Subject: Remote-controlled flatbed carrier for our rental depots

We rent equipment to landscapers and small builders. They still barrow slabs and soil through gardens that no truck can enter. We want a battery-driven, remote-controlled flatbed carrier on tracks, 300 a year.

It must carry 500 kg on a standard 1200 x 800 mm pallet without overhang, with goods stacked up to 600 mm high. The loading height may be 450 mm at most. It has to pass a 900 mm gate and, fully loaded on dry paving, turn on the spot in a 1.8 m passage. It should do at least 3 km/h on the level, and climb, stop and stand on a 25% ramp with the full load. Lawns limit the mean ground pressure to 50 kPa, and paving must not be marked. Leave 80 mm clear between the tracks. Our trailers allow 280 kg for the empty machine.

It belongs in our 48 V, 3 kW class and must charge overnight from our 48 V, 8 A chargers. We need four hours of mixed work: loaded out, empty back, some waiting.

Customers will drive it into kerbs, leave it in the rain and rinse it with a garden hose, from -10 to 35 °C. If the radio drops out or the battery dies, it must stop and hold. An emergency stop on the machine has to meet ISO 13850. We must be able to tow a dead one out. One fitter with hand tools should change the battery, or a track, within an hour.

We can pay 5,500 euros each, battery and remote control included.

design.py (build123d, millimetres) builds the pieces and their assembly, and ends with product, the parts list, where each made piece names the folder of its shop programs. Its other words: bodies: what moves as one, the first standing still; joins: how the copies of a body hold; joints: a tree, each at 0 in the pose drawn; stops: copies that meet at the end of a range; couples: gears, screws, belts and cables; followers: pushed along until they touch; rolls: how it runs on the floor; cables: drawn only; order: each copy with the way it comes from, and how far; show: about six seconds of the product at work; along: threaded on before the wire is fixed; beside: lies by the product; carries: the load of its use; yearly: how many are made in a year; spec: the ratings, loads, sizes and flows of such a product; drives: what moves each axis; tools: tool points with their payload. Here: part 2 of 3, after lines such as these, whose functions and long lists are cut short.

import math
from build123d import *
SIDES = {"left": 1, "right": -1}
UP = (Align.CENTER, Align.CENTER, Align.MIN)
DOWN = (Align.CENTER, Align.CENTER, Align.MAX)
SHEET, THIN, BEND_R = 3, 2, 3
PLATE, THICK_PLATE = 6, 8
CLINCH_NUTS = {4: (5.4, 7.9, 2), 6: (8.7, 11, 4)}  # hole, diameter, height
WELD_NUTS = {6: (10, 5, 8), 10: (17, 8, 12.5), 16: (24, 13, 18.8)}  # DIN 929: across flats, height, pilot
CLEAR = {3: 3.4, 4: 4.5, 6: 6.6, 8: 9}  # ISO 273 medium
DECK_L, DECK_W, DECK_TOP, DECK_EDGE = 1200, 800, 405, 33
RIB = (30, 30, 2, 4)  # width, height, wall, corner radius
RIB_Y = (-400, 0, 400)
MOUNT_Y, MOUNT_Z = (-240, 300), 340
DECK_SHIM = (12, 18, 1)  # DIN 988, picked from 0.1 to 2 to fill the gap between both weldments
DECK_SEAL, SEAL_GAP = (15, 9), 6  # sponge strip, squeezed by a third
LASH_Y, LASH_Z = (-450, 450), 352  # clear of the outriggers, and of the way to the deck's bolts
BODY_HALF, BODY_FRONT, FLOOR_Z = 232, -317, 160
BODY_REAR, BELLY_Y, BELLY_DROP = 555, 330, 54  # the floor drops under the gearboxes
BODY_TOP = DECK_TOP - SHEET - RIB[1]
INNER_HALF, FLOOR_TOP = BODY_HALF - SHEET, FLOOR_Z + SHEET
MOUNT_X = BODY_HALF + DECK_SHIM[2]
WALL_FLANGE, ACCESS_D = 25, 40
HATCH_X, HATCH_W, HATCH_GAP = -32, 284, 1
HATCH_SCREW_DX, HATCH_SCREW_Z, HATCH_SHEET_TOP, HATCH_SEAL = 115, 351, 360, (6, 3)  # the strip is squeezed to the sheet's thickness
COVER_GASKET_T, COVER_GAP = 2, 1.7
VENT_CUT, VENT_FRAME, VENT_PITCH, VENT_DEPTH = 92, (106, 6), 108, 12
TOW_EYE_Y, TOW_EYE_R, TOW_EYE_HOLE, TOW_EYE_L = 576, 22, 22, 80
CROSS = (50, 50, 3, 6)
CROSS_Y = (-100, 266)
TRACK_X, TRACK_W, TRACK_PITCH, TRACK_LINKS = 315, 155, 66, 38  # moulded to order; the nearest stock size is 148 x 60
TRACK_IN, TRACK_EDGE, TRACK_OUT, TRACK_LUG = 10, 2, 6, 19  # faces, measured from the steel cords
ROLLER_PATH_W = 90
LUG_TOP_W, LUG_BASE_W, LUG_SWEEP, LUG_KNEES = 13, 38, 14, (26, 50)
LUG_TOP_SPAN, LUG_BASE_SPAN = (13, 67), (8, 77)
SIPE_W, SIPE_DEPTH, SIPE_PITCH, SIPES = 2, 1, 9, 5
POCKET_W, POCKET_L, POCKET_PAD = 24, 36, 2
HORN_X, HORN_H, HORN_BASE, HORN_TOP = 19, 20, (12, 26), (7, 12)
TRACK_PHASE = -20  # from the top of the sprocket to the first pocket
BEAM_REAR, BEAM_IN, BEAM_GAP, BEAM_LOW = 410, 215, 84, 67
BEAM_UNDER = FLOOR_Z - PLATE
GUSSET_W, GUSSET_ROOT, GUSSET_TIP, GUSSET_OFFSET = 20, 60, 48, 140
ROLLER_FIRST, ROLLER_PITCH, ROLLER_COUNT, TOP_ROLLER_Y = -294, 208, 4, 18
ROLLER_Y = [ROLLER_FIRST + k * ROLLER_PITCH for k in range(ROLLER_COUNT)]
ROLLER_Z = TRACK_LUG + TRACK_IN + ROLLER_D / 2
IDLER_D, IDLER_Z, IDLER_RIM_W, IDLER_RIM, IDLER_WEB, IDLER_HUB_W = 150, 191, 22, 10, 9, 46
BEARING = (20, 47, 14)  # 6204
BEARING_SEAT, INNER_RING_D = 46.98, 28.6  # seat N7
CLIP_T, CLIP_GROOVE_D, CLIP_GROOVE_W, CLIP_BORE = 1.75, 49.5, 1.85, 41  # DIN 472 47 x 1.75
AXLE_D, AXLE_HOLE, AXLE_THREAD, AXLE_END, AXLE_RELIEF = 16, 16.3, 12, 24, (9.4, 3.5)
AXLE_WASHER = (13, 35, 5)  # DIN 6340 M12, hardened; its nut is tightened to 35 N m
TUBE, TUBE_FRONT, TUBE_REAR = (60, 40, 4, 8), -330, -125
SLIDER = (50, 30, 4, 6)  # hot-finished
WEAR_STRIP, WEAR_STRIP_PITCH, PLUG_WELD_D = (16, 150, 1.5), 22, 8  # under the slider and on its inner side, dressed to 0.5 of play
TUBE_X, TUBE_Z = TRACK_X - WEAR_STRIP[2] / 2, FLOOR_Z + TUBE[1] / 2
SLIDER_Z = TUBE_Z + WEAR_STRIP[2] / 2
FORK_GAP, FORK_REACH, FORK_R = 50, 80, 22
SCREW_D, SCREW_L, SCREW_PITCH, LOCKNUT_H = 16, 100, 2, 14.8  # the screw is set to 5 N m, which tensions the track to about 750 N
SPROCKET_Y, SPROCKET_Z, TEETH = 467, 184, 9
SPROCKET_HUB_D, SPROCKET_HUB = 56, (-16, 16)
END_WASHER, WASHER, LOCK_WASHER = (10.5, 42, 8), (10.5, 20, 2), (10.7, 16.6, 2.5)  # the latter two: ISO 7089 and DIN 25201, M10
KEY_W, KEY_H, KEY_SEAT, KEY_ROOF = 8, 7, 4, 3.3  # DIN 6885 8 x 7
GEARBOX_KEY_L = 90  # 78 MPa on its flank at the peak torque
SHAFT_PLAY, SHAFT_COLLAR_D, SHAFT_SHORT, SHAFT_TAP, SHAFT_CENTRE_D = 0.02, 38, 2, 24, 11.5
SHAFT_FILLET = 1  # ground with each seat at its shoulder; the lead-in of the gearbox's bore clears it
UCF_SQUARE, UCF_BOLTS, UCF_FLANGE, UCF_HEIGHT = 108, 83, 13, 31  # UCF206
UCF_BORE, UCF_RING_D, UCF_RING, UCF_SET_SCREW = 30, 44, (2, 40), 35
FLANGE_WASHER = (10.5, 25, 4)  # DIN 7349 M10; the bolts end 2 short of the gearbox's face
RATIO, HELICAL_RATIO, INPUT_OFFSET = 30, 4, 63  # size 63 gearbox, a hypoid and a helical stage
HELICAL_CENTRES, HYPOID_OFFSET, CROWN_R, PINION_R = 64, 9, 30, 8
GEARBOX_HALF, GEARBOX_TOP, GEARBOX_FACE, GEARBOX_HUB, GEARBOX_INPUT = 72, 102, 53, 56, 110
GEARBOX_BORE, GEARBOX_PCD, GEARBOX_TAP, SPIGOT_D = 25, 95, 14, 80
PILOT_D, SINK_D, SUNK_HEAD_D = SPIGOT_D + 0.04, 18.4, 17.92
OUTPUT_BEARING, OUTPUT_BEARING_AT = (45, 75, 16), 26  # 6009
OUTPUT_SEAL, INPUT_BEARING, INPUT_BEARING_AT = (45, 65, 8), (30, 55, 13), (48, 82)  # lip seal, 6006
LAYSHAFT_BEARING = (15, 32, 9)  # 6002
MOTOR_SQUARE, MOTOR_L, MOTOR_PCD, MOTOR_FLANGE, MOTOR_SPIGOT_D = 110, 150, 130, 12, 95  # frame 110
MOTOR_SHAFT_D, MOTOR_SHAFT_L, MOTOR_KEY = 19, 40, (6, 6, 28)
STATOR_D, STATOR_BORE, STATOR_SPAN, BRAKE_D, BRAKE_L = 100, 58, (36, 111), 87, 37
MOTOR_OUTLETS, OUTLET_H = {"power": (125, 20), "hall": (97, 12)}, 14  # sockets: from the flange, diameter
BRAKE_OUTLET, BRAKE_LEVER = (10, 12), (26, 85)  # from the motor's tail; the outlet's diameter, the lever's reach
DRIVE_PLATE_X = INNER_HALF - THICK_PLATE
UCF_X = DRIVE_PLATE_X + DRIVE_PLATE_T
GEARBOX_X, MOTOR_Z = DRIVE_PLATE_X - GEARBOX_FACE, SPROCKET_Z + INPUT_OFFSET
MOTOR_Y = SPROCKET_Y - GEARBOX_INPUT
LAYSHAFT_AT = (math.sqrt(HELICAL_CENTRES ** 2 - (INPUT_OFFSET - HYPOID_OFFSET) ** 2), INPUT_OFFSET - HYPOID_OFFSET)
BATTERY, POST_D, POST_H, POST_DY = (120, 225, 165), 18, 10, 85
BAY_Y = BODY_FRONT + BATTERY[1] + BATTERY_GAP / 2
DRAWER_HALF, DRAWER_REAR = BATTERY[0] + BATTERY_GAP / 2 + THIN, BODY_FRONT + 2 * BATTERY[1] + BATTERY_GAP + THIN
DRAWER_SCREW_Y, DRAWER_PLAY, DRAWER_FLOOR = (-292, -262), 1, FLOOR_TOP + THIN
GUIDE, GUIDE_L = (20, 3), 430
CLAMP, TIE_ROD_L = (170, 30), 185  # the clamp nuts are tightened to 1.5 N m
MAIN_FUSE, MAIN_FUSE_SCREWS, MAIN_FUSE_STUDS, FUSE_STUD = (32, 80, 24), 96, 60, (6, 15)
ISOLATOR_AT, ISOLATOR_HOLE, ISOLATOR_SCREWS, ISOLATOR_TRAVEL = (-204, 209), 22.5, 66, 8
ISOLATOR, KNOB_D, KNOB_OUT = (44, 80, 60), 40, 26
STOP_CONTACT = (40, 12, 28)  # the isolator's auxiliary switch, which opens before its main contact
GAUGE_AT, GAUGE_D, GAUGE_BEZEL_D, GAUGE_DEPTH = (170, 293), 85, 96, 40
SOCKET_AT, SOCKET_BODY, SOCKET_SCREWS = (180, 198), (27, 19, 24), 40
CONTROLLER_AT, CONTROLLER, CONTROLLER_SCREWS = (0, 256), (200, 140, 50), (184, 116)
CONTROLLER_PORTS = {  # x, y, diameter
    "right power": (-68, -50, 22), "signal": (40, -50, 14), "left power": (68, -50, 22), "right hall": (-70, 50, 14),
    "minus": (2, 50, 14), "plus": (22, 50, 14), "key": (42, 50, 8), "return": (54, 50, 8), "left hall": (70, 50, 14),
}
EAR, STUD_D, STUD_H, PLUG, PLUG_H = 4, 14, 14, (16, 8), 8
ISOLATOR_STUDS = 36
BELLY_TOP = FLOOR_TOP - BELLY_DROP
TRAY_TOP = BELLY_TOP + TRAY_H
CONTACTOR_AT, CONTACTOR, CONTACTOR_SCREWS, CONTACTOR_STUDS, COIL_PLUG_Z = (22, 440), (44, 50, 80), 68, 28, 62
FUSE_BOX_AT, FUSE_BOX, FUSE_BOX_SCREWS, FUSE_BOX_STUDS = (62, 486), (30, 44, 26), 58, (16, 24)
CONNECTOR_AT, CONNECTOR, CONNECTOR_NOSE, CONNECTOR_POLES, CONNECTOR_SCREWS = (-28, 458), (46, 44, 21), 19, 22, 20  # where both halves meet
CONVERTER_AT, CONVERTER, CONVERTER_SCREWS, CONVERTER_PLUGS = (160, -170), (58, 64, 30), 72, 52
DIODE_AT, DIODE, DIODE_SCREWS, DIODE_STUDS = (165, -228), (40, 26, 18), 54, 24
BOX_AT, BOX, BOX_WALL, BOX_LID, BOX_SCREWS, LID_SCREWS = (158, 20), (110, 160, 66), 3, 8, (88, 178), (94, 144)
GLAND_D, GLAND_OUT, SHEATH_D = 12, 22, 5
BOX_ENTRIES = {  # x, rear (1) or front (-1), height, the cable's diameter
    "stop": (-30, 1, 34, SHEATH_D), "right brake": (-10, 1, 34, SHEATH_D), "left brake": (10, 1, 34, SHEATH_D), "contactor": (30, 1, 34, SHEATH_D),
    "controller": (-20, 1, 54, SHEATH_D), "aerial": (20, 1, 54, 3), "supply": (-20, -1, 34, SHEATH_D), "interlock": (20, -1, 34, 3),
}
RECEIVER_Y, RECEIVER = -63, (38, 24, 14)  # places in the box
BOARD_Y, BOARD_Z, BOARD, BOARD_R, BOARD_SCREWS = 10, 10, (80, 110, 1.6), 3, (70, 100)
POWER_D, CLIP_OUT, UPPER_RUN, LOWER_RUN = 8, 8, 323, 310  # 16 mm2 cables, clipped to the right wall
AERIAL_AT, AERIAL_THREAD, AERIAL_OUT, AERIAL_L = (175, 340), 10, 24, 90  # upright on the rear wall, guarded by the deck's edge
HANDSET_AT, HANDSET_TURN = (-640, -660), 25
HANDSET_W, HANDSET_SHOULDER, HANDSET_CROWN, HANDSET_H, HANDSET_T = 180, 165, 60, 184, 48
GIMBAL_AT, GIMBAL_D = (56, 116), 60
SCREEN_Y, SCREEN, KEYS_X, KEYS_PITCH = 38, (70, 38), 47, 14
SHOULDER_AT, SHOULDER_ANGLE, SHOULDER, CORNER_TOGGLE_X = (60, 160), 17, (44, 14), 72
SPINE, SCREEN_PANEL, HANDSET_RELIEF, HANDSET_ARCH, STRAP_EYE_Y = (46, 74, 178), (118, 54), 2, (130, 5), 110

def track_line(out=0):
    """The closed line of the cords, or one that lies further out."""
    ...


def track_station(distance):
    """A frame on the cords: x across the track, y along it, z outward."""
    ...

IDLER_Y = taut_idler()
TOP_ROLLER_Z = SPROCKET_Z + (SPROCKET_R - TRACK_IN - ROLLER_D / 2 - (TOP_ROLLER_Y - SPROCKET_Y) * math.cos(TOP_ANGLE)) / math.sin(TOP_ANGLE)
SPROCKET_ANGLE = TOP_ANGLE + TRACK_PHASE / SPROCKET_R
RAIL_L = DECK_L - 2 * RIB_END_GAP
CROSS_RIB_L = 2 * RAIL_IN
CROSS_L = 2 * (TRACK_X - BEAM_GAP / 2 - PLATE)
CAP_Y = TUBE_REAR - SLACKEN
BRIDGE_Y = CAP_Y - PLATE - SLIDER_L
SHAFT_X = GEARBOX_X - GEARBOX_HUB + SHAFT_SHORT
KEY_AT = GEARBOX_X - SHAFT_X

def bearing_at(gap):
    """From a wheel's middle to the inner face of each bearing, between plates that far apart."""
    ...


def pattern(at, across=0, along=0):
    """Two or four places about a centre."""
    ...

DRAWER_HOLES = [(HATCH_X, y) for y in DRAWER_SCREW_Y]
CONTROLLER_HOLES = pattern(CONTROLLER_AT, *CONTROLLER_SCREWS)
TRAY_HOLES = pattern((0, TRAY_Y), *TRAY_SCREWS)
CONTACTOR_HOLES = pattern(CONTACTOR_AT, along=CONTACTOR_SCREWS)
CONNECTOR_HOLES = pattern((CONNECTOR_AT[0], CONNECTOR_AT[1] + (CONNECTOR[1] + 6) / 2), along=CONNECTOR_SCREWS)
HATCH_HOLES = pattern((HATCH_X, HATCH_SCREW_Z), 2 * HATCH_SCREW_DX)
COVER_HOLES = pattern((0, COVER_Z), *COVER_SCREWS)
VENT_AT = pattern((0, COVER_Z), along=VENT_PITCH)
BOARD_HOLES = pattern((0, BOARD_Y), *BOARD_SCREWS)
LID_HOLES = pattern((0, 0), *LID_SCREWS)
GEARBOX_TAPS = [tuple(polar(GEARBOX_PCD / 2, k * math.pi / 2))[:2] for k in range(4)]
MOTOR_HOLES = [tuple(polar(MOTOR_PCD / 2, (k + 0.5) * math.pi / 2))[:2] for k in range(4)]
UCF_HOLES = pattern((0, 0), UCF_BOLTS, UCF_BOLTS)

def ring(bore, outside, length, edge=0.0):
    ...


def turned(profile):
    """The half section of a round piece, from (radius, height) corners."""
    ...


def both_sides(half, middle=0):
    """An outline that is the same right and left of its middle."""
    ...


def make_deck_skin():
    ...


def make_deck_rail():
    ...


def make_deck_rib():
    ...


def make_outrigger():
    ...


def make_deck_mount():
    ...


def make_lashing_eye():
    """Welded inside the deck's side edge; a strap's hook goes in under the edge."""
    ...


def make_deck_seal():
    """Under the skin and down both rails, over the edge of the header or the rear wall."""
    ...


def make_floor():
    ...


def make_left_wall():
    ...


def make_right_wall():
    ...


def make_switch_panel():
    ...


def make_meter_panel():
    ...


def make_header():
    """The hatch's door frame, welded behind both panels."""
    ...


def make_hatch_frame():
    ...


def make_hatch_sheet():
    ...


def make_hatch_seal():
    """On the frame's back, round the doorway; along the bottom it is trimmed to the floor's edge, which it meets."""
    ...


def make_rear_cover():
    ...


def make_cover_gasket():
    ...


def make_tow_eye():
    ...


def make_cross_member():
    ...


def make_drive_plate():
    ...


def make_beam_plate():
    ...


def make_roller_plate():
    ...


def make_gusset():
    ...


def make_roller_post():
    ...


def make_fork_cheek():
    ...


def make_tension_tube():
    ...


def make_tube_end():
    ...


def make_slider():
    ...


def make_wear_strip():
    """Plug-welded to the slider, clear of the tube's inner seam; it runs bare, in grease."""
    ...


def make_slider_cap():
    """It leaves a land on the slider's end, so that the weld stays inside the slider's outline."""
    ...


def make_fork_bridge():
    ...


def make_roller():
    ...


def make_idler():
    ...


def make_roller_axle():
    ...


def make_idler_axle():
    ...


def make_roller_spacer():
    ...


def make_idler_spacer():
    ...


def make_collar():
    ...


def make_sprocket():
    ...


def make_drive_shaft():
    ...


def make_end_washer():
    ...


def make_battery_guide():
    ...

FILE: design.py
# ---------------------------------------------------------------- bought: track

def tread_lug(side):
    """One S-shaped lug, ribbed across its top; it stands a little tall and is trimmed to the track's outline."""
    with BuildPart() as lug:
        for height, width, (inner, outer) in ((TRACK_OUT - 4, LUG_BASE_W, LUG_BASE_SPAN), (TRACK_LUG + 1, LUG_TOP_W, LUG_TOP_SPAN)):
            spine = [(side * x, way * LUG_SWEEP / 2) for x, way in ((inner, 1), (LUG_KNEES[0], 1), (LUG_KNEES[1], -1), (outer, -1))]
            with BuildSketch(Plane.XY.offset(height)):
                Polygon(*([(x, y - width / 2) for x, y in spine] + [(x, y + width / 2) for x, y in spine[::-1]])[::side], align=None)
        loft(ruled=True)
        with Locations((side * sum(LUG_TOP_SPAN) / 2, 0, TRACK_LUG - SIPE_DEPTH)):
            with GridLocations(SIPE_PITCH, 0, SIPES, 1):
                Box(SIPE_W, LUG_BASE_W, 3 * SIPE_DEPTH, align=UP, mode=Mode.SUBTRACT)
    return lug.part


def guide_horn():
    with BuildPart() as horn:
        for height, size in ((-TRACK_IN + 1, HORN_BASE), (-TRACK_IN - HORN_H, HORN_TOP)):
            with BuildSketch(Plane.XY.offset(height)):
                Rectangle(*size)
        loft(ruled=True)
    return horn.part


def make_track():
    def stations(offset):
        return [track_station(TRACK_PHASE + (k + offset) * TRACK_PITCH).location for k in range(TRACK_LINKS)]

    start, edge, path = track_station(0), TRACK_W / 2, ROLLER_PATH_W / 2
    lugs, horn = (tread_lug(1), tread_lug(-1)), guide_horn()
    with BuildPart() as track:
        with BuildSketch(Plane(start.origin, start.x_dir, -start.y_dir)):
            Polygon((-edge, TRACK_OUT), (-edge, -TRACK_EDGE), (-path, -TRACK_IN), (path, -TRACK_IN), (edge, -TRACK_EDGE), (edge, TRACK_OUT), align=None)
        sweep(path=track_line())
        add([place * lug for lug, offset in zip(lugs, (0.25, 0.75)) for place in stations(offset)]
            + [place * Pos(side * HORN_X) * horn for place in stations(0.5) for side in (-1, 1)])
        with Locations(*stations(0)):  # the sprocket's pockets, closed outside by a skin of rubber
            Box(POCKET_W + 2, POCKET_L + 2, TRACK_OUT + POCKET_PAD, align=UP)
            with Locations((0, 0, TRACK_OUT - 1)):
                Box(POCKET_W, POCKET_L, 2 * TRACK_IN, align=DOWN, mode=Mode.SUBTRACT)
        extrude(Face(track_line(TRACK_LUG)), TRACK_W, both=True, mode=Mode.INTERSECT)
    return track.part


# ---------------------------------------------------------------- bought: drive units

def make_gearbox_case():
    """Output along z, input along x above it, motor toward -x, layshaft beyond the input's tip."""
    input_axis = Plane.YZ.shift_origin((0, INPUT_OFFSET, 0))
    near, far = INPUT_BEARING_AT
    with BuildPart() as case:
        with BuildSketch():
            with Locations((0, -GEARBOX_HALF)):
                RectangleRounded(2 * GEARBOX_HALF, GEARBOX_HALF + GEARBOX_TOP, 12, align=(Align.CENTER, Align.MIN))
        extrude(amount=GEARBOX_FACE - 5, both=True)
        with BuildSketch(Plane.XY.offset(34)) as pockets:  # between the ribs
            with Locations((0, (GEARBOX_TOP - GEARBOX_HALF) / 2)):
                with GridLocations(67, 82, 2, 2):
                    RectangleRounded(61, 76, 6)
        extrude(amount=20, mode=Mode.SUBTRACT)
        extrude(pockets.sketch.mirror(Plane.XY), 20, dir=(0, 0, -1), mode=Mode.SUBTRACT)
        Cylinder(55, 2 * GEARBOX_FACE)
        Cylinder(SPIGOT_D / 2, 2 * GEARBOX_HUB)
        with Locations(input_axis.offset(-GEARBOX_INPUT)):
            Cylinder(32, GEARBOX_INPUT - GEARBOX_HALF + 1, align=UP)
            Box(MOTOR_SQUARE, MOTOR_SQUARE, GEARBOX_TAP, align=UP)
            Cylinder(MOTOR_SPIGOT_D / 2 + 0.02, 4, align=UP, mode=Mode.SUBTRACT)
            with Locations(*MOTOR_HOLES):
                Cylinder(8 / 2, GEARBOX_TAP, align=UP, mode=Mode.SUBTRACT)
            Cylinder(INPUT_BEARING[0] / 2 + 0.3, GEARBOX_INPUT + 10, align=UP, mode=Mode.SUBTRACT)
        with Locations(input_axis.offset(-near)):
            Cylinder(INPUT_BEARING[1] / 2, far + INPUT_BEARING[2] - near, align=DOWN, mode=Mode.SUBTRACT)
        with Locations(LAYSHAFT_AT):
            Cylinder(LAYSHAFT_BEARING[1] / 2 + 5, 2 * (OUTPUT_BEARING_AT + OUTPUT_BEARING[2]))
            Cylinder(CROWN_R + 3, 2 * OUTPUT_BEARING_AT, mode=Mode.SUBTRACT)
            Cylinder(LAYSHAFT_BEARING[1] / 2, 2 * (OUTPUT_BEARING_AT + LAYSHAFT_BEARING[2]), mode=Mode.SUBTRACT)
        Cylinder(56, 2 * OUTPUT_BEARING_AT, mode=Mode.SUBTRACT)
        Cylinder(OUTPUT_BEARING[1] / 2, 2 * (OUTPUT_BEARING_AT + OUTPUT_BEARING[2]), mode=Mode.SUBTRACT)
        Hole(OUTPUT_SEAL[1] / 2)
        with Locations(Plane.XY.offset(GEARBOX_FACE), Plane.YX.offset(GEARBOX_FACE)):
            with Locations(*GEARBOX_TAPS):
                Cylinder(8 / 2, GEARBOX_TAP + 2, align=DOWN, mode=Mode.SUBTRACT)
    return case.part


# The teeth of all three shafts are drawn as their pitch cylinders
HELICAL_PINION_R, HELICAL_FACE = HELICAL_CENTRES / (HELICAL_RATIO + 1), (PINION_R + 1, OUTPUT_BEARING_AT - 1)


def make_output_wheel():
    low, high = HELICAL_FACE
    with BuildPart() as wheel:
        Cylinder(OUTPUT_BEARING[0] / 2 - 0.03, 2 * GEARBOX_HUB)
        Cylinder(27, 2 * OUTPUT_BEARING_AT - 0.1)
        with Locations((0, 0, low)):
            Cylinder(HELICAL_RATIO * HELICAL_PINION_R - 0.2, high - low, align=UP)
        Hole(GEARBOX_BORE / 2)
        chamfer(wheel.edges().filter_by(GeomType.CIRCLE).sort_by(SortBy.RADIUS)[:2], SHAFT_FILLET)
        Box(GEARBOX_BORE / 2 + KEY_ROOF, KEY_W, 2 * GEARBOX_HUB, align=(Align.MIN, Align.CENTER, Align.CENTER), mode=Mode.SUBTRACT)
    return wheel.part


def make_layshaft():
    """The hypoid crown wheel and the helical pinion."""
    (low, high), journal, core, crown = HELICAL_FACE, LAYSHAFT_BEARING[0] / 2 - 0.03, 10, -PINION_R - 0.2
    shoulder, end = OUTPUT_BEARING_AT - 0.05, OUTPUT_BEARING_AT + LAYSHAFT_BEARING[2] - 1
    with BuildPart() as shaft:
        revolve(turned([(0, -end), (journal, -end), (journal, -shoulder), (core, -shoulder), (core, crown - 12), (CROWN_R, crown - 12), (CROWN_R, crown),
                        (core, crown), (core, low), (HELICAL_PINION_R, low), (HELICAL_PINION_R, high), (core, high), (core, shoulder),
                        (journal, shoulder), (journal, end), (0, end)]), Axis.Z)
    return shaft.part


def make_input_pinion():
    journal, seat, end, tip = INPUT_BEARING[0] / 2 - 0.03, INPUT_BEARING_AT[0], GEARBOX_INPUT - 6, 16 - LAYSHAFT_AT[0]
    shoulders = seat + INPUT_BEARING[2] + 0.05, INPUT_BEARING_AT[1] - 0.05
    with BuildPart() as pinion:
        revolve(turned([(0, tip), (PINION_R, tip), (PINION_R, 25), (journal, seat - 4), (journal, shoulders[0]), (journal + 3, shoulders[0]),
                        (journal + 3, shoulders[1]), (journal, shoulders[1]), (journal, end), (0, end)]), Axis.Z)
        with Locations((0, 0, GEARBOX_INPUT)):
            Cylinder(MOTOR_SHAFT_D / 2, MOTOR_SHAFT_L + 2, align=DOWN, mode=Mode.SUBTRACT)
            Box(MOTOR_SHAFT_D / 2 + 2.8, MOTOR_KEY[0], MOTOR_SHAFT_L + 2, align=(Align.MIN, Align.CENTER, Align.MAX), mode=Mode.SUBTRACT)
    return pinion.part


def make_output_seal():
    """A lip seal, open toward the oil; its lip is drawn into the shaft."""
    shaft, seat, width = OUTPUT_SEAL[0] / 2, OUTPUT_SEAL[1] / 2, OUTPUT_SEAL[2]
    with BuildPart() as seal:
        revolve(turned([(seat, 0), (seat, width), (shaft + 1, width), (shaft - 0.6, 2.5), (shaft - 0.6, 1), (shaft + 1.5, 1), (shaft + 2.5, width - 2),
                        (seat - 2, width - 2), (seat - 2, 0)]), Axis.Z)
    return seal.part


def make_motor_case():
    """Flange at z = 0, body along +z, cable outlets toward +y."""
    with BuildPart() as case:
        with BuildSketch():
            RectangleRounded(MOTOR_SQUARE, MOTOR_SQUARE, 6)
        extrude(amount=MOTOR_L)
        with Locations((0, 0, MOTOR_FLANGE)):
            with PolarLocations(MOTOR_PCD / 2 - 8, 4, start_angle=45):  # the corners are open for the screws
                Box(30, 60, MOTOR_L, align=(Align.MIN, Align.CENTER, Align.MIN), mode=Mode.SUBTRACT)
        Cylinder(MOTOR_SPIGOT_D / 2, 3, align=DOWN)
        with Locations(*MOTOR_HOLES):
            Hole(CLEAR[8] / 2)
        for along, diameter in MOTOR_OUTLETS.values():
            with Locations(Plane((0, MOTOR_SQUARE / 2, along), z_dir=(0, 1, 0))):
                Cylinder(diameter / 2, OUTLET_H, align=UP)
        revolve(turned([(0, -3), (10.3, -3), (10.3, 4), (BEARING[1] / 2, 4), (BEARING[1] / 2, 18), (STATOR_D / 2, 18),
                        (STATOR_D / 2, MOTOR_L - 18), (BEARING[1] / 2, MOTOR_L - 18), (BEARING[1] / 2, MOTOR_L - 4),
                        (10.3, MOTOR_L - 4), (10.3, MOTOR_L), (0, MOTOR_L)]), Axis.Z, mode=Mode.SUBTRACT)
    return case.part


def make_motor_stator():
    (low, high), out, bore = STATOR_SPAN, STATOR_D / 2, STATOR_BORE / 2
    with BuildPart() as stator:  # the stack with both winding heads
        revolve(turned([(bore, low), (bore + 3, low), (bore + 3, low - 14), (out - 3, low - 14), (out - 3, low), (out, low), (out, high),
                        (out - 3, high), (out - 3, high + 14), (bore + 3, high + 14), (bore + 3, high), (bore, high)]), Axis.Z)
    return stator.part


def make_motor_rotor():
    (low, high), journal, shaft, magnets = STATOR_SPAN, BEARING[0] / 2 - 0.03, MOTOR_SHAFT_D / 2 - 0.01, STATOR_BORE / 2 - 0.6
    with BuildPart() as rotor:
        revolve(turned([(0, -MOTOR_SHAFT_L), (shaft - 0.5, -MOTOR_SHAFT_L), (shaft, 0.5 - MOTOR_SHAFT_L), (shaft, 0), (journal, 0),
                        (journal, 18.05), (13, 18.05), (13, low), (magnets, low), (magnets, high), (13, high), (13, MOTOR_L - 18.05),
                        (journal, MOTOR_L - 18.05), (journal, MOTOR_L + 14), (0, MOTOR_L + 14)]), Axis.Z)
        with BuildSketch(Plane.YZ.offset(MOTOR_SHAFT_D / 2 - 3.5)):
            with Locations((0, -MOTOR_SHAFT_L / 2 - 2)):
                SlotOverall(MOTOR_KEY[2], MOTOR_KEY[0], rotation=90)
        extrude(amount=MOTOR_KEY[1], mode=Mode.SUBTRACT)
    return rotor.part


def make_brake_magnet():
    with BuildPart() as magnet:
        Cylinder(BRAKE_D / 2, BRAKE_L, align=UP)
        chamfer(magnet.edges().sort_by(Axis.Z)[-1], 2)
        Cylinder(BRAKE_D / 2 - 6, 16, align=UP, mode=Mode.SUBTRACT)
        with Locations(Plane((0, -BRAKE_D / 2 - PLUG_H, BRAKE_OUTLET[0]), z_dir=(0, -1, 0))):
            Cylinder(BRAKE_OUTLET[1] / 2, PLUG_H + 2, align=DOWN)
        along, reach = BRAKE_LEVER
        with Locations(Plane((0, reach, along), z_dir=(0, 1, 0))):  # the hand release, for towing; it is drawn fixed
            Cylinder(4, reach - BRAKE_D / 2 + 2, align=DOWN)
            Cylinder(8, 18, align=DOWN)
    return magnet.part


def make_bearing_housing():
    with BuildPart() as housing:
        with BuildSketch():
            RectangleRounded(UCF_SQUARE, UCF_SQUARE, 12.5)
        extrude(amount=UCF_FLANGE)
        Cone(42, 38, UCF_HEIGHT, align=UP)
        with Locations(*UCF_HOLES):
            Hole(12 / 2)
        Hole(UCF_RING_D / 2 + 0.05)
        with Locations((0, 0, 18)):
            Cylinder(UCF_RING_D / 2 + 4.05, 12.1, mode=Mode.SUBTRACT)
    return housing.part


def make_bearing_insert():
    with BuildPart() as insert:
        with Locations((0, 0, UCF_RING[0])):
            Cylinder(UCF_RING_D / 2, UCF_RING[1] - UCF_RING[0], align=UP)
        with Locations((0, 0, 18)):
            Cylinder(UCF_RING_D / 2 + 4, 12)  # the ball set
        Hole(UCF_BORE / 2)
        with Locations(Plane.YZ.shift_origin((0, 0, UCF_SET_SCREW))):
            Cylinder(6 / 2, UCF_RING_D, align=UP, mode=Mode.SUBTRACT)
    return insert.part


# ---------------------------------------------------------------- bought: electrics

def make_battery():
    width, length, height = BATTERY
    with BuildPart() as battery:
        with BuildSketch():
            RectangleRounded(width, length, 6)
        extrude(amount=height)
        with BuildSketch(Plane.XY.offset(height - 20)):  # the lid's seam
            Rectangle(width, length)
            RectangleRounded(width - 2, length - 2, 5, mode=Mode.SUBTRACT)
        extrude(amount=2, mode=Mode.SUBTRACT)
        with Locations(*[(x, y, height) for x, y in pattern((0, 0), along=2 * POST_DY)]):
            Cylinder(POST_D / 2, POST_H, align=UP)
    return battery.part


def eared_case(size, screws, hole):
    """A case on a foot plate that has an ear at each end."""
    with BuildPart() as case:
        with BuildSketch():
            RectangleRounded(*size[:2], 3)
        extrude(amount=size[2])
        with BuildSketch():
            for x, y in screws:
                SlotCenterPoint((0, 0), (x, y), 2 * hole + 2)
        extrude(amount=EAR)
        with Locations(*screws):
            Hole(hole / 2)
    return case.part


def make_controller():
    width, length, height = CONTROLLER
    with BuildPart() as controller:
        with BuildSketch():
            RectangleRounded(width, length, 5)
        extrude(amount=EAR)
        Box(width - 34, length, height, align=UP)
        with Locations((0, 0, height)):
            with GridLocations(10, 0, 15, 1):  # cooling fins
                Box(6, 56, 10, align=DOWN, mode=Mode.SUBTRACT)
            for x, y, diameter in CONTROLLER_PORTS.values():
                with Locations((x, y)):
                    Cylinder(diameter / 2, STUD_H, align=UP)
        with Locations(*pattern((0, 0), *CONTROLLER_SCREWS)):
            Hole(CLEAR[6] / 2)
    return controller.part


def studded(size, screws, studs):
    with BuildPart() as unit:
        add(eared_case(size, pattern((0, 0), along=screws), CLEAR[6]))
        with Locations(*[(x, y, size[2]) for x, y in pattern((0, 0), along=studs)]):
            Cylinder(STUD_D / 2, STUD_H, align=UP)
    return unit.part


def make_contactor():
    with BuildPart() as contactor:
        add(studded(CONTACTOR, CONTACTOR_SCREWS, CONTACTOR_STUDS))
        with Locations(Plane.YZ.offset(CONTACTOR[0] / 2)):  # the coil's socket
            with Locations((0, COIL_PLUG_Z)):
                Box(*PLUG, 3, align=UP)
    return contactor.part


def make_main_fuse():
    return studded(MAIN_FUSE, MAIN_FUSE_SCREWS, MAIN_FUSE_STUDS)


FUSE_BOX_TERMINALS = [(-FUSE_BOX_STUDS[0] / 2, 0), *pattern((FUSE_BOX_STUDS[0] / 2, 0), along=FUSE_BOX_STUDS[1])]  # the common feed, and both ways out


def make_fuse_box():
    with BuildPart() as box:
        add(eared_case(FUSE_BOX, pattern((0, 0), along=FUSE_BOX_SCREWS), CLEAR[4]))
        with Locations(*[(x, y, FUSE_BOX[2]) for x, y in FUSE_BOX_TERMINALS]):
            Box(PLUG[1], 12, PLUG_H, align=UP)
    return box.part


def make_charge_diode():
    with BuildPart() as diode:
        add(eared_case(DIODE, pattern((0, 0), DIODE_SCREWS), CLEAR[4]))
        with Locations(*[(x, y, DIODE[2]) for x, y in pattern((0, 0), DIODE_STUDS)]):
            Box(PLUG[1], PLUG[1], PLUG_H, align=UP)
    return diode.part


def make_battery_socket():
    """Its mouth is at y = 0; it is screwed down through two wells between its poles."""
    width, length, height = CONNECTOR
    with BuildPart() as socket:
        Box(width, length, height, align=(Align.CENTER, Align.MIN, Align.MIN))
        with Locations((0, 0, 3)):
            Box(width - 6, CONNECTOR_NOSE / 2, height - 6, align=(Align.CENTER, Align.MIN, Align.MIN), mode=Mode.SUBTRACT)
        with Locations(*[(0, y - CONNECTOR_AT[1], height) for _, y in CONNECTOR_HOLES]):
            CounterBoreHole(CLEAR[4] / 2, 4.5, height - EAR)
    return socket.part


def make_battery_plug():
    width, length, height = CONNECTOR
    with BuildPart() as plug:
        with Locations((0, 0, 0.5)):
            Box(width, length, height - 1, align=(Align.CENTER, Align.MAX, Align.MIN))
        with Locations((0, 0, 3)):
            Box(width - 6, CONNECTOR_NOSE / 2, height - 6, align=(Align.CENTER, Align.MIN, Align.MIN))
    return plug.part


def box_entry(name):
    """A gland's seat on the box's wall, its z pointing out."""
    x, end, z, _ = BOX_ENTRIES[name]
    return Plane((x, end * BOX[1] / 2, z), (1, 0, 0), (0, end, 0))


def make_control_box():
    width, length, height = BOX
    with BuildPart() as box:
        with BuildSketch():
            RectangleRounded(width, length, 8)
        extrude(amount=height)
        with BuildSketch():
            with GridLocations(BOX_SCREWS[0], 0, 2, 1):
                SlotCenterToCenter(BOX_SCREWS[1], width - BOX_SCREWS[0], rotation=90)
        extrude(amount=EAR)
        with BuildSketch(Plane.XY.offset(BOX_WALL)):
            RectangleRounded(width - 2 * BOX_WALL, length - 2 * BOX_WALL, 8 - BOX_WALL)
            with Locations(*LID_HOLES):
                Circle(6, mode=Mode.SUBTRACT)
        extrude(amount=height, mode=Mode.SUBTRACT)
        with Locations(*[(x, y, BOARD_Z) for x, y in BOARD_HOLES]):
            Cylinder(3.5, BOARD_Z - BOX_WALL, align=DOWN)
            Hole(3 / 2, BOARD_Z - BOX_WALL + 0.5)  # M3 inserts
        with Locations(*[(x, y, height) for x, y in LID_HOLES]):
            Hole(4 / 2, 12)  # M4 inserts
        with Locations(*pattern((0, 0), *BOX_SCREWS)):
            Hole(CLEAR[4] / 2)
        with Locations(*[box_entry(name) for name in BOX_ENTRIES]):
            Hole(GLAND_D / 2, BOX_WALL)
    return box.part


def make_control_box_lid():
    """Its foamed-in gasket is left out"""
    width, length, _ = BOX
    with BuildPart() as lid:
        with BuildSketch():
            RectangleRounded(width, length, 8)
        extrude(amount=BOX_LID)
        with BuildSketch():
            RectangleRounded(width - 2 * BOX_WALL, length - 2 * BOX_WALL, 8 - BOX_WALL)
            with Locations(*LID_HOLES):
                Circle(6, mode=Mode.SUBTRACT)
        extrude(amount=BOX_LID - BOX_WALL, mode=Mode.SUBTRACT)
        with Locations(*[(x, y, BOX_LID) for x, y in LID_HOLES]):
            CounterBoreHole(CLEAR[4] / 2, 4.3, BOX_LID - EAR)
    return lid.part


def make_gland():
    with BuildPart() as gland:
        add(hexagon(15, 3.5))
        revolve(turned([(0, -8), (GLAND_D / 2, -8), (GLAND_D / 2, 5.5), (8.35, 5.5), (8.35, 16), (6, GLAND_OUT), (0, GLAND_OUT)]), Axis.Z)
        Hole(SHEATH_D / 2)
    return gland.part


def make_vent():
    """z = 0 is the cover's outside; the louvres shed water toward -y. The filter mat behind them is left out"""
    (frame, proud), seat = VENT_FRAME, VENT_CUT - 0.4
    with BuildPart() as vent:
        with BuildSketch():
            RectangleRounded(frame, frame, 4)
        extrude(amount=proud)
        with BuildSketch():
            RectangleRounded(seat, seat, 2)
        extrude(amount=-VENT_DEPTH)
        with BuildSketch(Plane.XZ):  # a barb on each side
            Polygon(*both_sides([(seat / 2, -THIN - 4), (VENT_CUT / 2 + 0.6, -THIN)]), align=None)
        extrude(amount=15, both=True)
        Box(seat - 4, seat - 4, 2 * (proud + VENT_DEPTH), mode=Mode.SUBTRACT)
        with BuildSketch(Plane.YZ):
            with GridLocations(9, 0, 9, 1):
                Polygon((-6, proud), (4, -4), (6, -4), (-4, proud), align=None)
        extrude(amount=seat / 2 - 1, both=True)
    return vent.part


def make_converter():
    with BuildPart() as converter:
        add(eared_case(CONVERTER, pattern((0, 0), CONVERTER_SCREWS), CLEAR[4]))
        with Locations((0, 0, CONVERTER[2])):
            with GridLocations(7, 0, 7, 1):
                Box(4, CONVERTER_PLUGS - 14, 6, align=DOWN, mode=Mode.SUBTRACT)
            with GridLocations(0, CONVERTER_PLUGS, 1, 2):
                Box(2 * PLUG[0] + 8, PLUG[1], PLUG_H, align=UP)
    return converter.part


def make_receiver():
    with BuildPart() as receiver:
        Box(*RECEIVER, align=UP)
        fillet(receiver.edges().filter_by(Axis.Z), 2)
        Box(*PLUG, RECEIVER[2] + PLUG_H, align=UP)
    return receiver.part


def make_aerial():
    """Through the wall along z; its rod hangs toward -y."""
    with BuildPart() as aerial:
        revolve(turned([(0, -10), (AERIAL_THREAD / 2, -10), (AERIAL_THREAD / 2, 0), (9, 0), (9, 6), (6, 10), (6, AERIAL_OUT + 6), (0, AERIAL_OUT + 6)]), Axis.Z)
        with Locations(Plane.XZ.shift_origin((0, 0, AERIAL_OUT))):
            Cone(5, 4, AERIAL_L, align=UP)
    return aerial.part


def make_isolator():
    """Behind the panel; z = 0 is the panel's back."""
    with BuildPart() as body:
        Box(*ISOLATOR, align=DOWN)
        fillet(body.edges().filter_by(Axis.Z), 5)
        Cylinder(ISOLATOR_HOLE / 2 - 0.25, SHEET + 4, align=UP)
        with Locations(*pattern((0, 0), along=ISOLATOR_SCREWS)):
            Cylinder(4 / 2, 10, align=DOWN, mode=Mode.SUBTRACT)
        with Locations(*[(x, y, -ISOLATOR[2]) for x, y in pattern((0, 0), along=ISOLATOR_STUDS)]):
            Cylinder(STUD_D / 2, STUD_H, align=DOWN)
        with Locations((0, ISOLATOR[1] / 2, -ISOLATOR[2])):
            Box(*STOP_CONTACT, align=(Align.CENTER, Align.MIN, Align.MIN))
        Cylinder(6.05, 30, mode=Mode.SUBTRACT)
        with Locations((0, 0, -10)):
            Cylinder(12.2, 10 + ISOLATOR_TRAVEL, align=DOWN, mode=Mode.SUBTRACT)
    return body.part


def make_isolator_plunger():
    with BuildPart() as plunger:
        revolve(turned([(0, -20), (12, -20), (12, -10), (6, -10), (6, KNOB_OUT), (4, KNOB_OUT), (4, KNOB_OUT + 10), (0, KNOB_OUT + 10)]), Axis.Z)
    return plunger.part


def make_isolator_knob():
    with BuildPart() as knob:
        with BuildSketch(Plane.XZ):
            with BuildLine():
                Polyline((0, 19), (0, 12), (4, 12), (4, 0), (9, 0), (11, 6), (KNOB_D / 2, 9), (KNOB_D / 2, 14))
                TangentArc((0, 19), (KNOB_D / 2, 14), tangent=(1, 0))
            make_face()
        revolve(axis=Axis.Z)
        with Locations((0, KNOB_D / 2 - 1, 9)):  # the pointer
            Box(4, 14, 5, align=UP)
    return knob.part


def make_gauge():
    with BuildPart() as gauge:
        bezel = GAUGE_BEZEL_D / 2
        revolve(turned([(0, -GAUGE_DEPTH), (GAUGE_D / 2, -GAUGE_DEPTH), (GAUGE_D / 2, 0), (bezel, 0), (bezel, 3), (bezel - 4, 7),
                        (bezel - 12, 7), (bezel - 15, 3), (0, 3)]), Axis.Z)
        Box(2 * PLUG[0], PLUG[1], GAUGE_DEPTH + PLUG_H, align=DOWN)
    return gauge.part


def make_charge_socket():
    width, height, depth = SOCKET_BODY
    with BuildPart() as socket:
        with BuildSketch() as flange:
            tip = SOCKET_SCREWS / 2 + 9
            Polygon((-tip, 0), (-14, -12), (14, -12), (tip, 0), (14, 12), (-14, 12), align=None)
            fillet(flange.vertices(), 5)
        extrude(amount=3)
        with BuildSketch():
            RectangleRounded(width, height, 3)
        extrude(amount=-depth)
        with BuildSketch(Plane.XY.offset(3)) as mouth:  # keyed by its two cut corners
            Rectangle(width - 3, height - 3)
            chamfer(mouth.vertices().group_by(Axis.Y)[-1], 4)
        extrude(amount=-16, mode=Mode.SUBTRACT)
        with Locations((-7, -2), (0, 2), (7, -2)):  # plus, interlock and minus, sunk in the mouth
            Box(2, 4, 14, align=DOWN)
        with Locations(*pattern((0, 0), SOCKET_SCREWS)):
            Hole(CLEAR[3] / 2)
    return socket.part

# ---------------------------------------------------------------- bought: transmitter, its face at z = 0

def make_handset_case():
    half, (arch_w, arch_h), (spine_w, spine_low, spine_top) = HANDSET_W / 2, HANDSET_ARCH, SPINE
    with BuildPart() as case:
        with BuildSketch() as outline:
            Polygon(*both_sides([(half, 0), (half, HANDSET_SHOULDER), (HANDSET_CROWN / 2, HANDSET_H)]), align=None)
            fillet(outline.vertices(), 16)
        extrude(amount=-HANDSET_T)
        fillet(case.edges().filter_by(Plane.XY), 5)
        with BuildSketch(Plane.XY.offset(-HANDSET_T / 2)):  # the seam between both shells
            add(outline.sketch)
            offset(amount=-0.8, mode=Mode.SUBTRACT)
        extrude(amount=0.5, both=True, mode=Mode.SUBTRACT)
        with BuildSketch():  # the arch between its feet
            Polygon(*both_sides([(arch_w / 2, 0), (arch_w / 2 - arch_h, arch_h)]), align=None)
        extrude(amount=-HANDSET_T, mode=Mode.SUBTRACT)
        with BuildSketch() as relief:  # the spine and the screen's panel stand proud
            with Locations((0, SCREEN_Y)):
                Rectangle(*SCREEN_PANEL)
            chamfer(relief.vertices().group_by(Axis.Y)[0], 5)
            with Locations((0, spine_low)):
                RectangleRounded(spine_w, spine_top - spine_low, 4, align=(Align.CENTER, Align.MIN))
        extrude(amount=HANDSET_RELIEF)
        with Locations(*pattern((0, GIMBAL_AT[1]), 2 * GIMBAL_AT[0])):
            Cylinder(GIMBAL_D / 2, 12, align=DOWN, mode=Mode.SUBTRACT)
        with Locations((0, SCREEN_Y, HANDSET_RELIEF)):
            Box(*SCREEN, 3, align=DOWN, mode=Mode.SUBTRACT)
        with Locations((0, GIMBAL_AT[1] - 26, HANDSET_RELIEF)):  # power slide
            Box(18, 22, 2, align=UP)
        with Locations(Plane.YZ.shift_origin((0, STRAP_EYE_Y, HANDSET_RELIEF))):  # the neck strap's eye
            Cylinder(6, 4)
        with Locations(Plane.YZ.shift_origin((0, STRAP_EYE_Y, HANDSET_RELIEF + 2.5))):
            Cylinder(2, 4, mode=Mode.SUBTRACT)
        with Locations(*pattern((0, GIMBAL_AT[1] - 38), 2 * GIMBAL_AT[0] - 16)):  # trims
            Box(18, 5, 2, align=UP)
        with Locations(*[(x, y, HANDSET_RELIEF) for x, y in pattern((0, GIMBAL_AT[1] - 18), 34)]):
            Box(5, 18, 2, align=UP)
        with Locations((0, SCREEN_Y)):  # ribbed grips
            with GridLocations(HANDSET_W - 22, 10, 2, 5):
                Box(24, 2, 1, align=DOWN, mode=Mode.SUBTRACT)
    return case.part


def make_handset_gimbal():
    rim = GIMBAL_D / 2
    with BuildPart() as gimbal:
        revolve(turned([(0, -12), (rim, -12), (rim, 2), (rim - 3, 2), (rim - 9, -7), (10, -7), (7, 0), (2, 2), (2, 12), (4.5, 13), (4.5, 27), (0, 27)]), Axis.Z)
        with Locations((0, 0, -8)):  # the rocker that carries the stick
            Box(GIMBAL_D - 16, 18, 5, align=UP)
    return gimbal.part


def handset_pad(width, height, thickness, radius):
    with BuildPart() as pad:
        with BuildSketch():
            RectangleRounded(width, height, radius)
        extrude(amount=thickness)
    return pad.part


def make_handset_keypad():
    with BuildPart() as keypad:
        add(handset_pad(18, 3 * KEYS_PITCH + 4, 1, 4))
        with GridLocations(0, KEYS_PITCH, 1, 3):
            Cylinder(5, 3.5, align=UP)
    return keypad.part


def make_handset_toggle():
    with BuildPart() as toggle:
        revolve(turned([(0, 0), (5, 0), (5, 3), (1.5, 4), (2.5, 20), (0, 20)]), Axis.Z)
    return toggle.part


# ---------------------------------------------------------------- bought: standard parts

HEXAGONS = {6: (10, 4), 10: (16, 6.4), 12: (18, 7.5), 16: (24, 10)}  # across flats, height of a bolt's head


def hexagon(flats, height):
    with BuildPart() as part:
        with BuildSketch():
            RegularPolygon(flats / 2, 6, major_radius=False)
        extrude(amount=height)
        cut = flats * 0.06
        revolve(turned([(0, 0), (flats / 2, 0), (flats * 0.6, cut), (flats * 0.6, height - cut), (flats / 2, height), (0, height)]), Axis.Z, mode=Mode.INTERSECT)
    return part.part


def hex_bolt(d, length):
    with BuildPart() as bolt:
        add(hexagon(*HEXAGONS[d]))
        Cylinder(d / 2, length, align=DOWN)
    return bolt.part


def hex_nut(d, flats, height, crown=0.0):
    with BuildPart() as nut:
        add(hexagon(flats, height))
        if crown:
            with Locations((0, 0, height)):
                Cone(flats * 0.47, flats * 0.4, crown, align=UP)
        Hole(d / 2)
    return nut.part


def weld_nut(d):
    flats, height, pilot = WELD_NUTS[d]
    with BuildPart() as nut:
        add(hexagon(flats, height))
        Cylinder(pilot / 2, 1.2, align=DOWN)
        Hole(d / 2)
    return nut.part


def round_screw(d, length, head, height, edge):
    with BuildPart() as screw:
        Cylinder(head / 2, height, align=UP)
        fillet(screw.edges().sort_by(Axis.Z)[-1], edge)
        Cylinder(d / 2, length, align=DOWN)
        with BuildSketch(Plane.XY.offset(height)):
            RegularPolygon(d * 0.4, 6)
        extrude(amount=-height / 2, mode=Mode.SUBTRACT)
    return screw.part


def make_countersunk_screw():
    with BuildPart() as screw:
        revolve(turned([(0, -20), (4, -20), (4, 4 - SUNK_HEAD_D / 2), (SUNK_HEAD_D / 2, 0), (0, 0)]), Axis.Z)
    return screw.part


def make_set_screw():
    with BuildPart() as screw:
        Cylinder(3, 8, align=DOWN)
    return screw.part


def make_fuse_stud():
    with BuildPart() as stud:
        Cylinder(FUSE_STUD[0] / 2, FUSE_STUD[1], align=UP)
    return stud.part


def clinch_nut(d):
    shank, body, height = CLINCH_NUTS[d]
    with BuildPart() as nut:
        Cylinder(body / 2, height, align=UP)
        Cylinder(shank / 2, 0.9, align=DOWN)
        Hole(d / 2)
    return nut.part


def make_blanking_plug():
    seat = ACCESS_D / 2
    with BuildPart() as plug:
        revolve(turned([(0, -2), (seat + 3, -2), (seat + 3, 0), (seat, 0), (seat, SHEET), (seat + 0.8, SHEET), (seat - 1, SHEET + 3),
                        (seat - 3, SHEET + 3), (seat - 3, 0), (0, 0)]), Axis.Z)
    return plug.part


def make_cable_clip():
    with BuildPart() as clip:
        Box(19, 19, 1.5, align=UP)
        with BuildSketch(Plane.YZ):
            with Locations((0, CLIP_OUT / 2)):
                Rectangle(4, CLIP_OUT - 2)
            with Locations((0, CLIP_OUT)):
                Circle(POWER_D / 2 + 1.5)
                Circle(POWER_D / 2, mode=Mode.SUBTRACT)
                Rectangle(0.7 * POWER_D, POWER_D, align=(Align.CENTER, Align.MIN), mode=Mode.SUBTRACT)
        extrude(amount=5, both=True)
    return clip.part


def make_tie_rod():
    with BuildPart() as rod:
        Cylinder(3, TIE_ROD_L, align=DOWN)
    return rod.part


def make_circlip():  # without its two eyes
    with BuildPart() as clip:
        add(ring(CLIP_BORE, CLIP_GROOVE_D, CLIP_T))
        Box(CLIP_GROOVE_D, 12, 2 * CLIP_T, align=(Align.MIN, Align.CENTER, Align.CENTER), mode=Mode.SUBTRACT)
    return clip.part


def parallel_key(width, height, length):
    with BuildPart() as key:
        with BuildSketch(Plane.YZ):
            SlotOverall(length, width, rotation=90)
        extrude(amount=height)
    return key.part


# ---------------------------------------------------------------- places

X, Y, Z = Vector(1, 0, 0), Vector(0, 1, 0), Vector(0, 0, 1)
KEYWAY = Vector(0, math.cos(SPROCKET_ANGLE), math.sin(SPROCKET_ANGLE))
PANEL_Y = BODY_FRONT - SHEET
S = list(SIDES.values())


def at(point, z_dir=Z, x_dir=None):
    return Location(Plane(origin=point, x_dir=x_dir, z_dir=z_dir))


def lengthwise(x, y=0, z=0):
    """For a piece drawn in side view, its thickness toward +x."""
    return at((x, y, z), X, Y)


def front(y, x=0, z=0):
    """For a piece drawn in front view, its thickness toward the front."""
    return at((x, y, z), -Y, X)


def rear(y, x=0, z=0):
    """For a piece drawn in rear view, its thickness toward the rear."""
    return at((x, y, z), Y, -X)


def drive_axis(s, x, way=1):
    return at((s * x, SPROCKET_Y, SPROCKET_Z), X * s * way, KEYWAY)


def drive_face(s, x, u=0, v=0):
    return at((s * x, SPROCKET_Y + u, SPROCKET_Z + v), X * s, Y * s)


def gearbox(s):
    return lengthwise(s * GEARBOX_X, SPROCKET_Y, SPROCKET_Z)


def motor(s):
    return front(MOTOR_Y, s * GEARBOX_X, MOTOR_Z)


def tube_axis(s, y):
    return at((s * TUBE_X, y, TUBE_Z), Y, X)


def slider_axis(s, y):
    return at((s * TRACK_X, y, SLIDER_Z), Y, X)


def wear_strips(s):
    middle = Vector(s * TRACK_X, TUBE_FRONT + WEAR_STRIP[1] / 2, SLIDER_Z)
    return [*[at(middle + (k * WEAR_STRIP_PITCH / 2, 0, -SLIDER[1] / 2), -Z, X) for k in S], at(middle - X * s * SLIDER[0] / 2, -X * s, Z)]


def corner_toggle(s):
    """On the transmitter's sloping top edge."""
    corner, crown = Vector(s * HANDSET_W / 2, HANDSET_SHOULDER, -HANDSET_T / 4), Vector(s * HANDSET_CROWN / 2, HANDSET_H, -HANDSET_T / 4)
    return HANDSET * at(corner + (crown - corner) * (HANDSET_W - 2 * CORNER_TOGGLE_X) / (HANDSET_W - HANDSET_CROWN), (crown - corner).cross(Z) * s)


ROLLER_PLACES = [(y, ROLLER_Z) for y in ROLLER_Y] + [(TOP_ROLLER_Y, TOP_ROLLER_Z)]
ROLLERS = [lengthwise(s * TRACK_X, y, z) for s in S for y, z in ROLLER_PLACES]
IDLERS = [lengthwise(s * TRACK_X, IDLER_Y, IDLER_Z) for s in S]
WHEELS = [(place, BEAM_GAP) for place in ROLLERS] + [(place, FORK_GAP) for place in IDLERS]
BOTH_WAYS = (Rot(), Rot(180, 0, 0))
IN_BOX, ON_COVER = Pos(*BOX_AT, FLOOR_TOP), rear(BODY_REAR + COVER_GAP + THIN)
FLOOR_NUTS = [*[at((x, y, FLOOR_Z), -Z) for x, y in CONTROLLER_HOLES], *[at((x, y, BELLY_TOP - SHEET), -Z) for x, y in TRAY_HOLES]]
REAR_NUTS = [front(BODY_REAR - SHEET, x, z) for x, z in COVER_HOLES]
HANDSET = Pos(*HANDSET_AT) * Rot(0, 0, HANDSET_TURN) * Rot(90, 0, 0)
RELIEF = HANDSET * Pos(0, 0, HANDSET_RELIEF)
SHOULDERS = [HANDSET * Pos(s * SHOULDER_AT[0], SHOULDER_AT[1]) * Rot(0, 0, -s * SHOULDER_ANGLE) for s in S]


def on_axles(distance):
    """Both ends of every wheel's axle, at distance(gap) from its middle."""
    return [place * way * Pos(0, 0, distance(gap)) for place, gap in WHEELS for way in BOTH_WAYS]


def each(places, piece):
    return [place * piece for place in places]


if __name__ == "__main__":
    rib_z, screw_y = BODY_TOP + RIB[1] / 2, CAP_Y + SCREW_L
    mounts = [(s, y) for s in S for y in MOUNT_Y]
    shaft_ends = [place for s in S for place in (drive_axis(s, TRACK_X + SPROCKET_HUB[1]), drive_axis(s, GEARBOX_X - GEARBOX_HUB, -1))]
    ucf_bolts = [drive_face(s, UCF_X + UCF_FLANGE, u, v) for s in S for u, v in UCF_HOLES]
    mount_bolts = [at((s * (MOUNT_X + PLATE), y, MOUNT_Z), X * s) for s, y in mounts]
    isolator, inputs = front(BODY_FRONT, *ISOLATOR_AT), [motor(s) * Pos(0, 0, -GEARBOX_INPUT) for s in S]
    assembly = Compound(children=[
        Pos(0, 0, DECK_TOP) * make_deck_skin(),  # Deck skin-1
        *each([front(RAIL_L / 2, s * (MOUNT_X - RIB[0] / 2), rib_z) for s in S], make_deck_rail()),  # Deck rail
        *each([lengthwise(-CROSS_RIB_L / 2, y, rib_z) for y in RIB_Y], make_deck_rib()),  # Deck rib
        *each([at((s * MOUNT_X, y, rib_z), X * s, Y) for s in S for y in RIB_Y], make_outrigger()),  # Outrigger
        *each([at((s * MOUNT_X, y, MOUNT_Z), X * s, Y * s) for s, y in mounts], make_deck_mount()),  # Deck mount
        *each([at((s * (DECK_W / 2 - SHEET - PLATE), y, LASH_Z), X * s, Y * s) for s in S for y in LASH_Y], make_lashing_eye()),  # Lashing eye
        *each([front(y + DECK_SEAL[0] / 2) for y in (BODY_FRONT + SHEET / 2, BODY_REAR - SHEET / 2)], make_deck_seal()),  # Deck seal
        *each([at((s * BODY_HALF, y, MOUNT_Z), X * s) for s, y in mounts], ring(*DECK_SHIM)),  # Deck shim
        *each([at((s * INNER_HALF, y, MOUNT_Z), -X * s) for s, y in mounts], weld_nut(10)),  # Mount nut
        *each(mount_bolts, ring(*WASHER)),  # Washer M10
        *each(ucf_bolts, ring(*FLANGE_WASHER)),  # Flange washer
        *each([place * Pos(0, 0, WASHER[2]) for place in mount_bolts], hex_bolt(10, 20)),  # Deck bolt
        *each([place * Pos(0, 0, FLANGE_WASHER[2]) for place in ucf_bolts] + [place * Pos(0, 0, END_WASHER[2] + LOCK_WASHER[2]) for place in shaft_ends], hex_bolt(10, 25)),  # Bolt M10

        Pos() * make_floor(),  # Floor-1
        lengthwise(INNER_HALF) * make_left_wall(),  # Left wall-1
        lengthwise(-INNER_HALF) * make_right_wall(),  # Right wall-1
        front(BODY_FRONT) * make_switch_panel(),  # Switch panel-1
        front(BODY_FRONT) * make_meter_panel(),  # Meter panel-1
        front(BODY_FRONT + SHEET) * make_header(),  # Header-1
        front(BODY_FRONT - THIN) * make_hatch_frame(),  # Hatch frame-1
        front(BODY_FRONT) * make_hatch_sheet(),  # Hatch sheet-1
        front(BODY_FRONT - THIN + HATCH_SEAL[1]) * make_hatch_seal(),  # Hatch seal-1
        rear(BODY_REAR) * make_cover_gasket(),  # Cover gasket-1
        rear(BODY_REAR + COVER_GAP) * make_rear_cover(),  # Rear cover-1
        *each([ON_COVER * Pos(x, z) for x, z in VENT_AT], make_vent()),  # Vent
        *each([front(PANEL_Y - THIN, x, z) for x, z in HATCH_HOLES] + [at((x, y, FLOOR_Z), -Z) for x, y in DRAWER_HOLES] + [ON_COVER * Pos(x, z) for x, z in COVER_HOLES], round_screw(6, 12, 10.5, 3.3, 2.8)),  # Hatch screw
        *each(FLOOR_NUTS + REAR_NUTS + [rear(BODY_FRONT + SHEET, x, z) for x, z in HATCH_HOLES] + [at((x, y, TRAY_TOP - THIN), -Z) for x, y in CONTACTOR_HOLES], clinch_nut(6)),  # Clinch nut
        Pos(0, TOW_EYE_Y, BELLY_TOP - SHEET - PLATE) * make_tow_eye(),  # Tow eye-1
        *each([lengthwise(-CROSS_L / 2, y, FLOOR_Z - CROSS[1] / 2) for y in CROSS_Y], make_cross_member()),  # Cross member
        *each([drive_face(s, DRIVE_PLATE_X) for s in S], make_drive_plate()),  # Drive plate
        *each([at((s * INNER_HALF, TOP_ROLLER_Y, TOP_ROLLER_Z), X * s) for s in S], make_blanking_plug()),  # Blanking plug

        *each([at((TRACK_X, 0, BEAM_UNDER), Z, X), at((-TRACK_X, 0, FLOOR_Z), -Z, -X)], make_beam_plate()),  # Beam plate
        *each([lengthwise(s * (TRACK_X + k * (BEAM_GAP + PLATE) / 2) - PLATE / 2) for s in S for k in (1, -1)], make_roller_plate()),  # Roller plate
        *each([at((s * (TRACK_X + BEAM_GAP / 2 + PLATE), y + GUSSET_OFFSET + s * PLATE / 2, BEAM_UNDER), -Y * s, X * s) for s in S for y in ROLLER_Y[:-1]], make_gusset()),  # Gusset
        *each([lengthwise(s * (TRACK_X + k * (BEAM_GAP + PLATE) / 2) - PLATE / 2, TOP_ROLLER_Y, TOP_ROLLER_Z) for s in S for k in (1, -1)], make_roller_post()),  # Roller post
        *each([tube_axis(s, TUBE_FRONT) for s in S], make_tension_tube()),  # Tension tube
        *each([tube_axis(s, TUBE_REAR) for s in S], make_tube_end()),  # Tube end
        *each([tube_axis(s, TUBE_REAR + PLATE) for s in S], weld_nut(SCREW_D)),  # Tension nut
        *each([tube_axis(s, TUBE_REAR + PLATE + WELD_NUTS[SCREW_D][1]) for s in S], hex_nut(SCREW_D, 24, LOCKNUT_H)),  # Locknut
        *each([tube_axis(s, screw_y) for s in S], hex_bolt(SCREW_D, SCREW_L)),  # Tension screw
        *each([slider_axis(s, BRIDGE_Y) for s in S], make_slider()),  # Slider
        *each([place for s in S for place in wear_strips(s)], make_wear_strip()),  # Wear strip
        *each([slider_axis(s, CAP_Y - PLATE) for s in S], make_slider_cap()),  # Slider cap
        *each([slider_axis(s, BRIDGE_Y - THICK_PLATE) for s in S], make_fork_bridge()),  # Fork bridge
        *each([place * Pos(0, 0, k * (FORK_GAP + PLATE) / 2 - PLATE / 2) for place in IDLERS for k in (1, -1)], make_fork_cheek()),  # Fork cheek

        *each(ROLLERS, make_roller()),  # Roller
        *each(IDLERS, make_idler()),  # Idler
        *each(ROLLERS, make_roller_axle()),  # Roller axle
        *each(IDLERS, make_idler_axle()),  # Idler axle
        *each(ROLLERS, make_roller_spacer()),  # Roller spacer
        *each(IDLERS, make_idler_spacer()),  # Idler spacer
        *each(on_axles(lambda gap: bearing_at(gap) - CLIP_T), make_circlip()),  # Circlip
        *each(on_axles(bearing_at), ring(BEARING[0], INNER_RING_D, BEARING[2])),  # Inner ring
        *each(on_axles(bearing_at), ring(INNER_RING_D + 0.6, *BEARING[1:])),  # Outer ring
        *each(on_axles(lambda gap: bearing_at(gap) + BEARING[2]), make_collar()),  # Collar
        *each(on_axles(lambda gap: gap / 2 + PLATE), ring(*AXLE_WASHER)),  # Axle washer
        *each(on_axles(lambda gap: gap / 2 + PLATE + AXLE_WASHER[2]), hex_nut(AXLE_THREAD, 18, 10.8, 3.6)),  # Axle nut
        *each([lengthwise(s * TRACK_X) for s in S], make_track()),  # Track

        *each([drive_axis(s, TRACK_X) for s in S], make_sprocket()),  # Sprocket
        *each([drive_axis(s, SHAFT_X) for s in S], make_drive_shaft()),  # Drive shaft
        *each([drive_axis(s, SHAFT_X + KEY_AT) * Pos(GEARBOX_BORE / 2 - KEY_SEAT) for s in S], parallel_key(KEY_W, KEY_H, GEARBOX_KEY_L)),  # Gearbox key
        *each(shaft_ends, make_end_washer()),  # End washer
        *each([place * Pos(0, 0, END_WASHER[2]) for place in shaft_ends], ring(*LOCK_WASHER)),  # Lock washer
        *each([drive_face(s, UCF_X) for s in S], make_bearing_housing()),  # Bearing housing
        *each([drive_axis(s, UCF_X) for s in S], make_bearing_insert()),  # Bearing insert
        *each([drive_axis(s, UCF_X + UCF_SET_SCREW) * at(((UCF_BORE - SHAFT_PLAY) / 2 + 8, 0, 0), X) for s in S], make_set_screw()),  # Set screw
        *each([drive_face(s, UCF_X - (SINK_D - SUNK_HEAD_D) / 2, u, v) for s in S for u, v in GEARBOX_TAPS], make_countersunk_screw()),  # Gearbox screw
        *each([gearbox(s) for s in S], make_gearbox_case()),  # Gearbox case
        *each([at((s * GEARBOX_X, SPROCKET_Y, SPROCKET_Z), X, KEYWAY) for s in S], make_output_wheel()),  # Output wheel
        *each([gearbox(s) * Pos(*LAYSHAFT_AT) for s in S], make_layshaft()),  # Layshaft
        *each(inputs, make_input_pinion()),  # Input pinion
        *each([gearbox(s) * way * Pos(0, 0, OUTPUT_BEARING_AT) for s in S for way in BOTH_WAYS], ring(*OUTPUT_BEARING)),  # Output bearing
        *each([gearbox(s) * way * Pos(0, 0, GEARBOX_HUB - OUTPUT_SEAL[2] - 1) for s in S for way in BOTH_WAYS], make_output_seal()),  # Output seal
        *each([gearbox(s) * Pos(*LAYSHAFT_AT) * way * Pos(0, 0, OUTPUT_BEARING_AT) for s in S for way in BOTH_WAYS], ring(*LAYSHAFT_BEARING)),  # Layshaft bearing
        *each([place * Pos(0, 0, z) for place in inputs for z in INPUT_BEARING_AT], ring(*INPUT_BEARING)),  # Input bearing
        *each([motor(s) for s in S], make_motor_case()),  # Motor case
        *each([motor(s) for s in S], make_motor_stator()),  # Motor stator
        *each([motor(s) for s in S], make_motor_rotor()),  # Motor rotor
        *each([motor(s) * Pos(0, 0, z) for s in S for z in (4, MOTOR_L - 18)], ring(*BEARING)),  # Motor bearing
        *each([motor(s) * Pos(0, 0, STATOR_SPAN[1] + 14) for s in S], ring(30, STATOR_D - 10, 1.6)),  # Hall board
        *each([motor(s) * Pos(0, 0, MOTOR_L) for s in S], make_brake_magnet()),  # Brake magnet
        *each([motor(s) * Pos(0, 0, MOTOR_L + 0.3) for s in S], ring(BEARING[0] - 0.06, BRAKE_D - 16, 15.4)),  # Brake disc
        *each([motor(s) * Pos(MOTOR_SHAFT_D / 2 - 3.5, 0, -MOTOR_SHAFT_L / 2 - 2) for s in S], parallel_key(*MOTOR_KEY)),  # Motor key
        *each([motor(s) * Pos(u, v, MOTOR_FLANGE) for s in S for u, v in MOTOR_HOLES], round_screw(8, 25, 13, 8, 0.8)),  # Motor screw

        *each([Pos(HATCH_X + s * (DRAWER_HALF + DRAWER_PLAY + GUIDE[1] / 2), BAY_Y, FLOOR_TOP) for s in S], make_battery_guide()),  # Battery guide
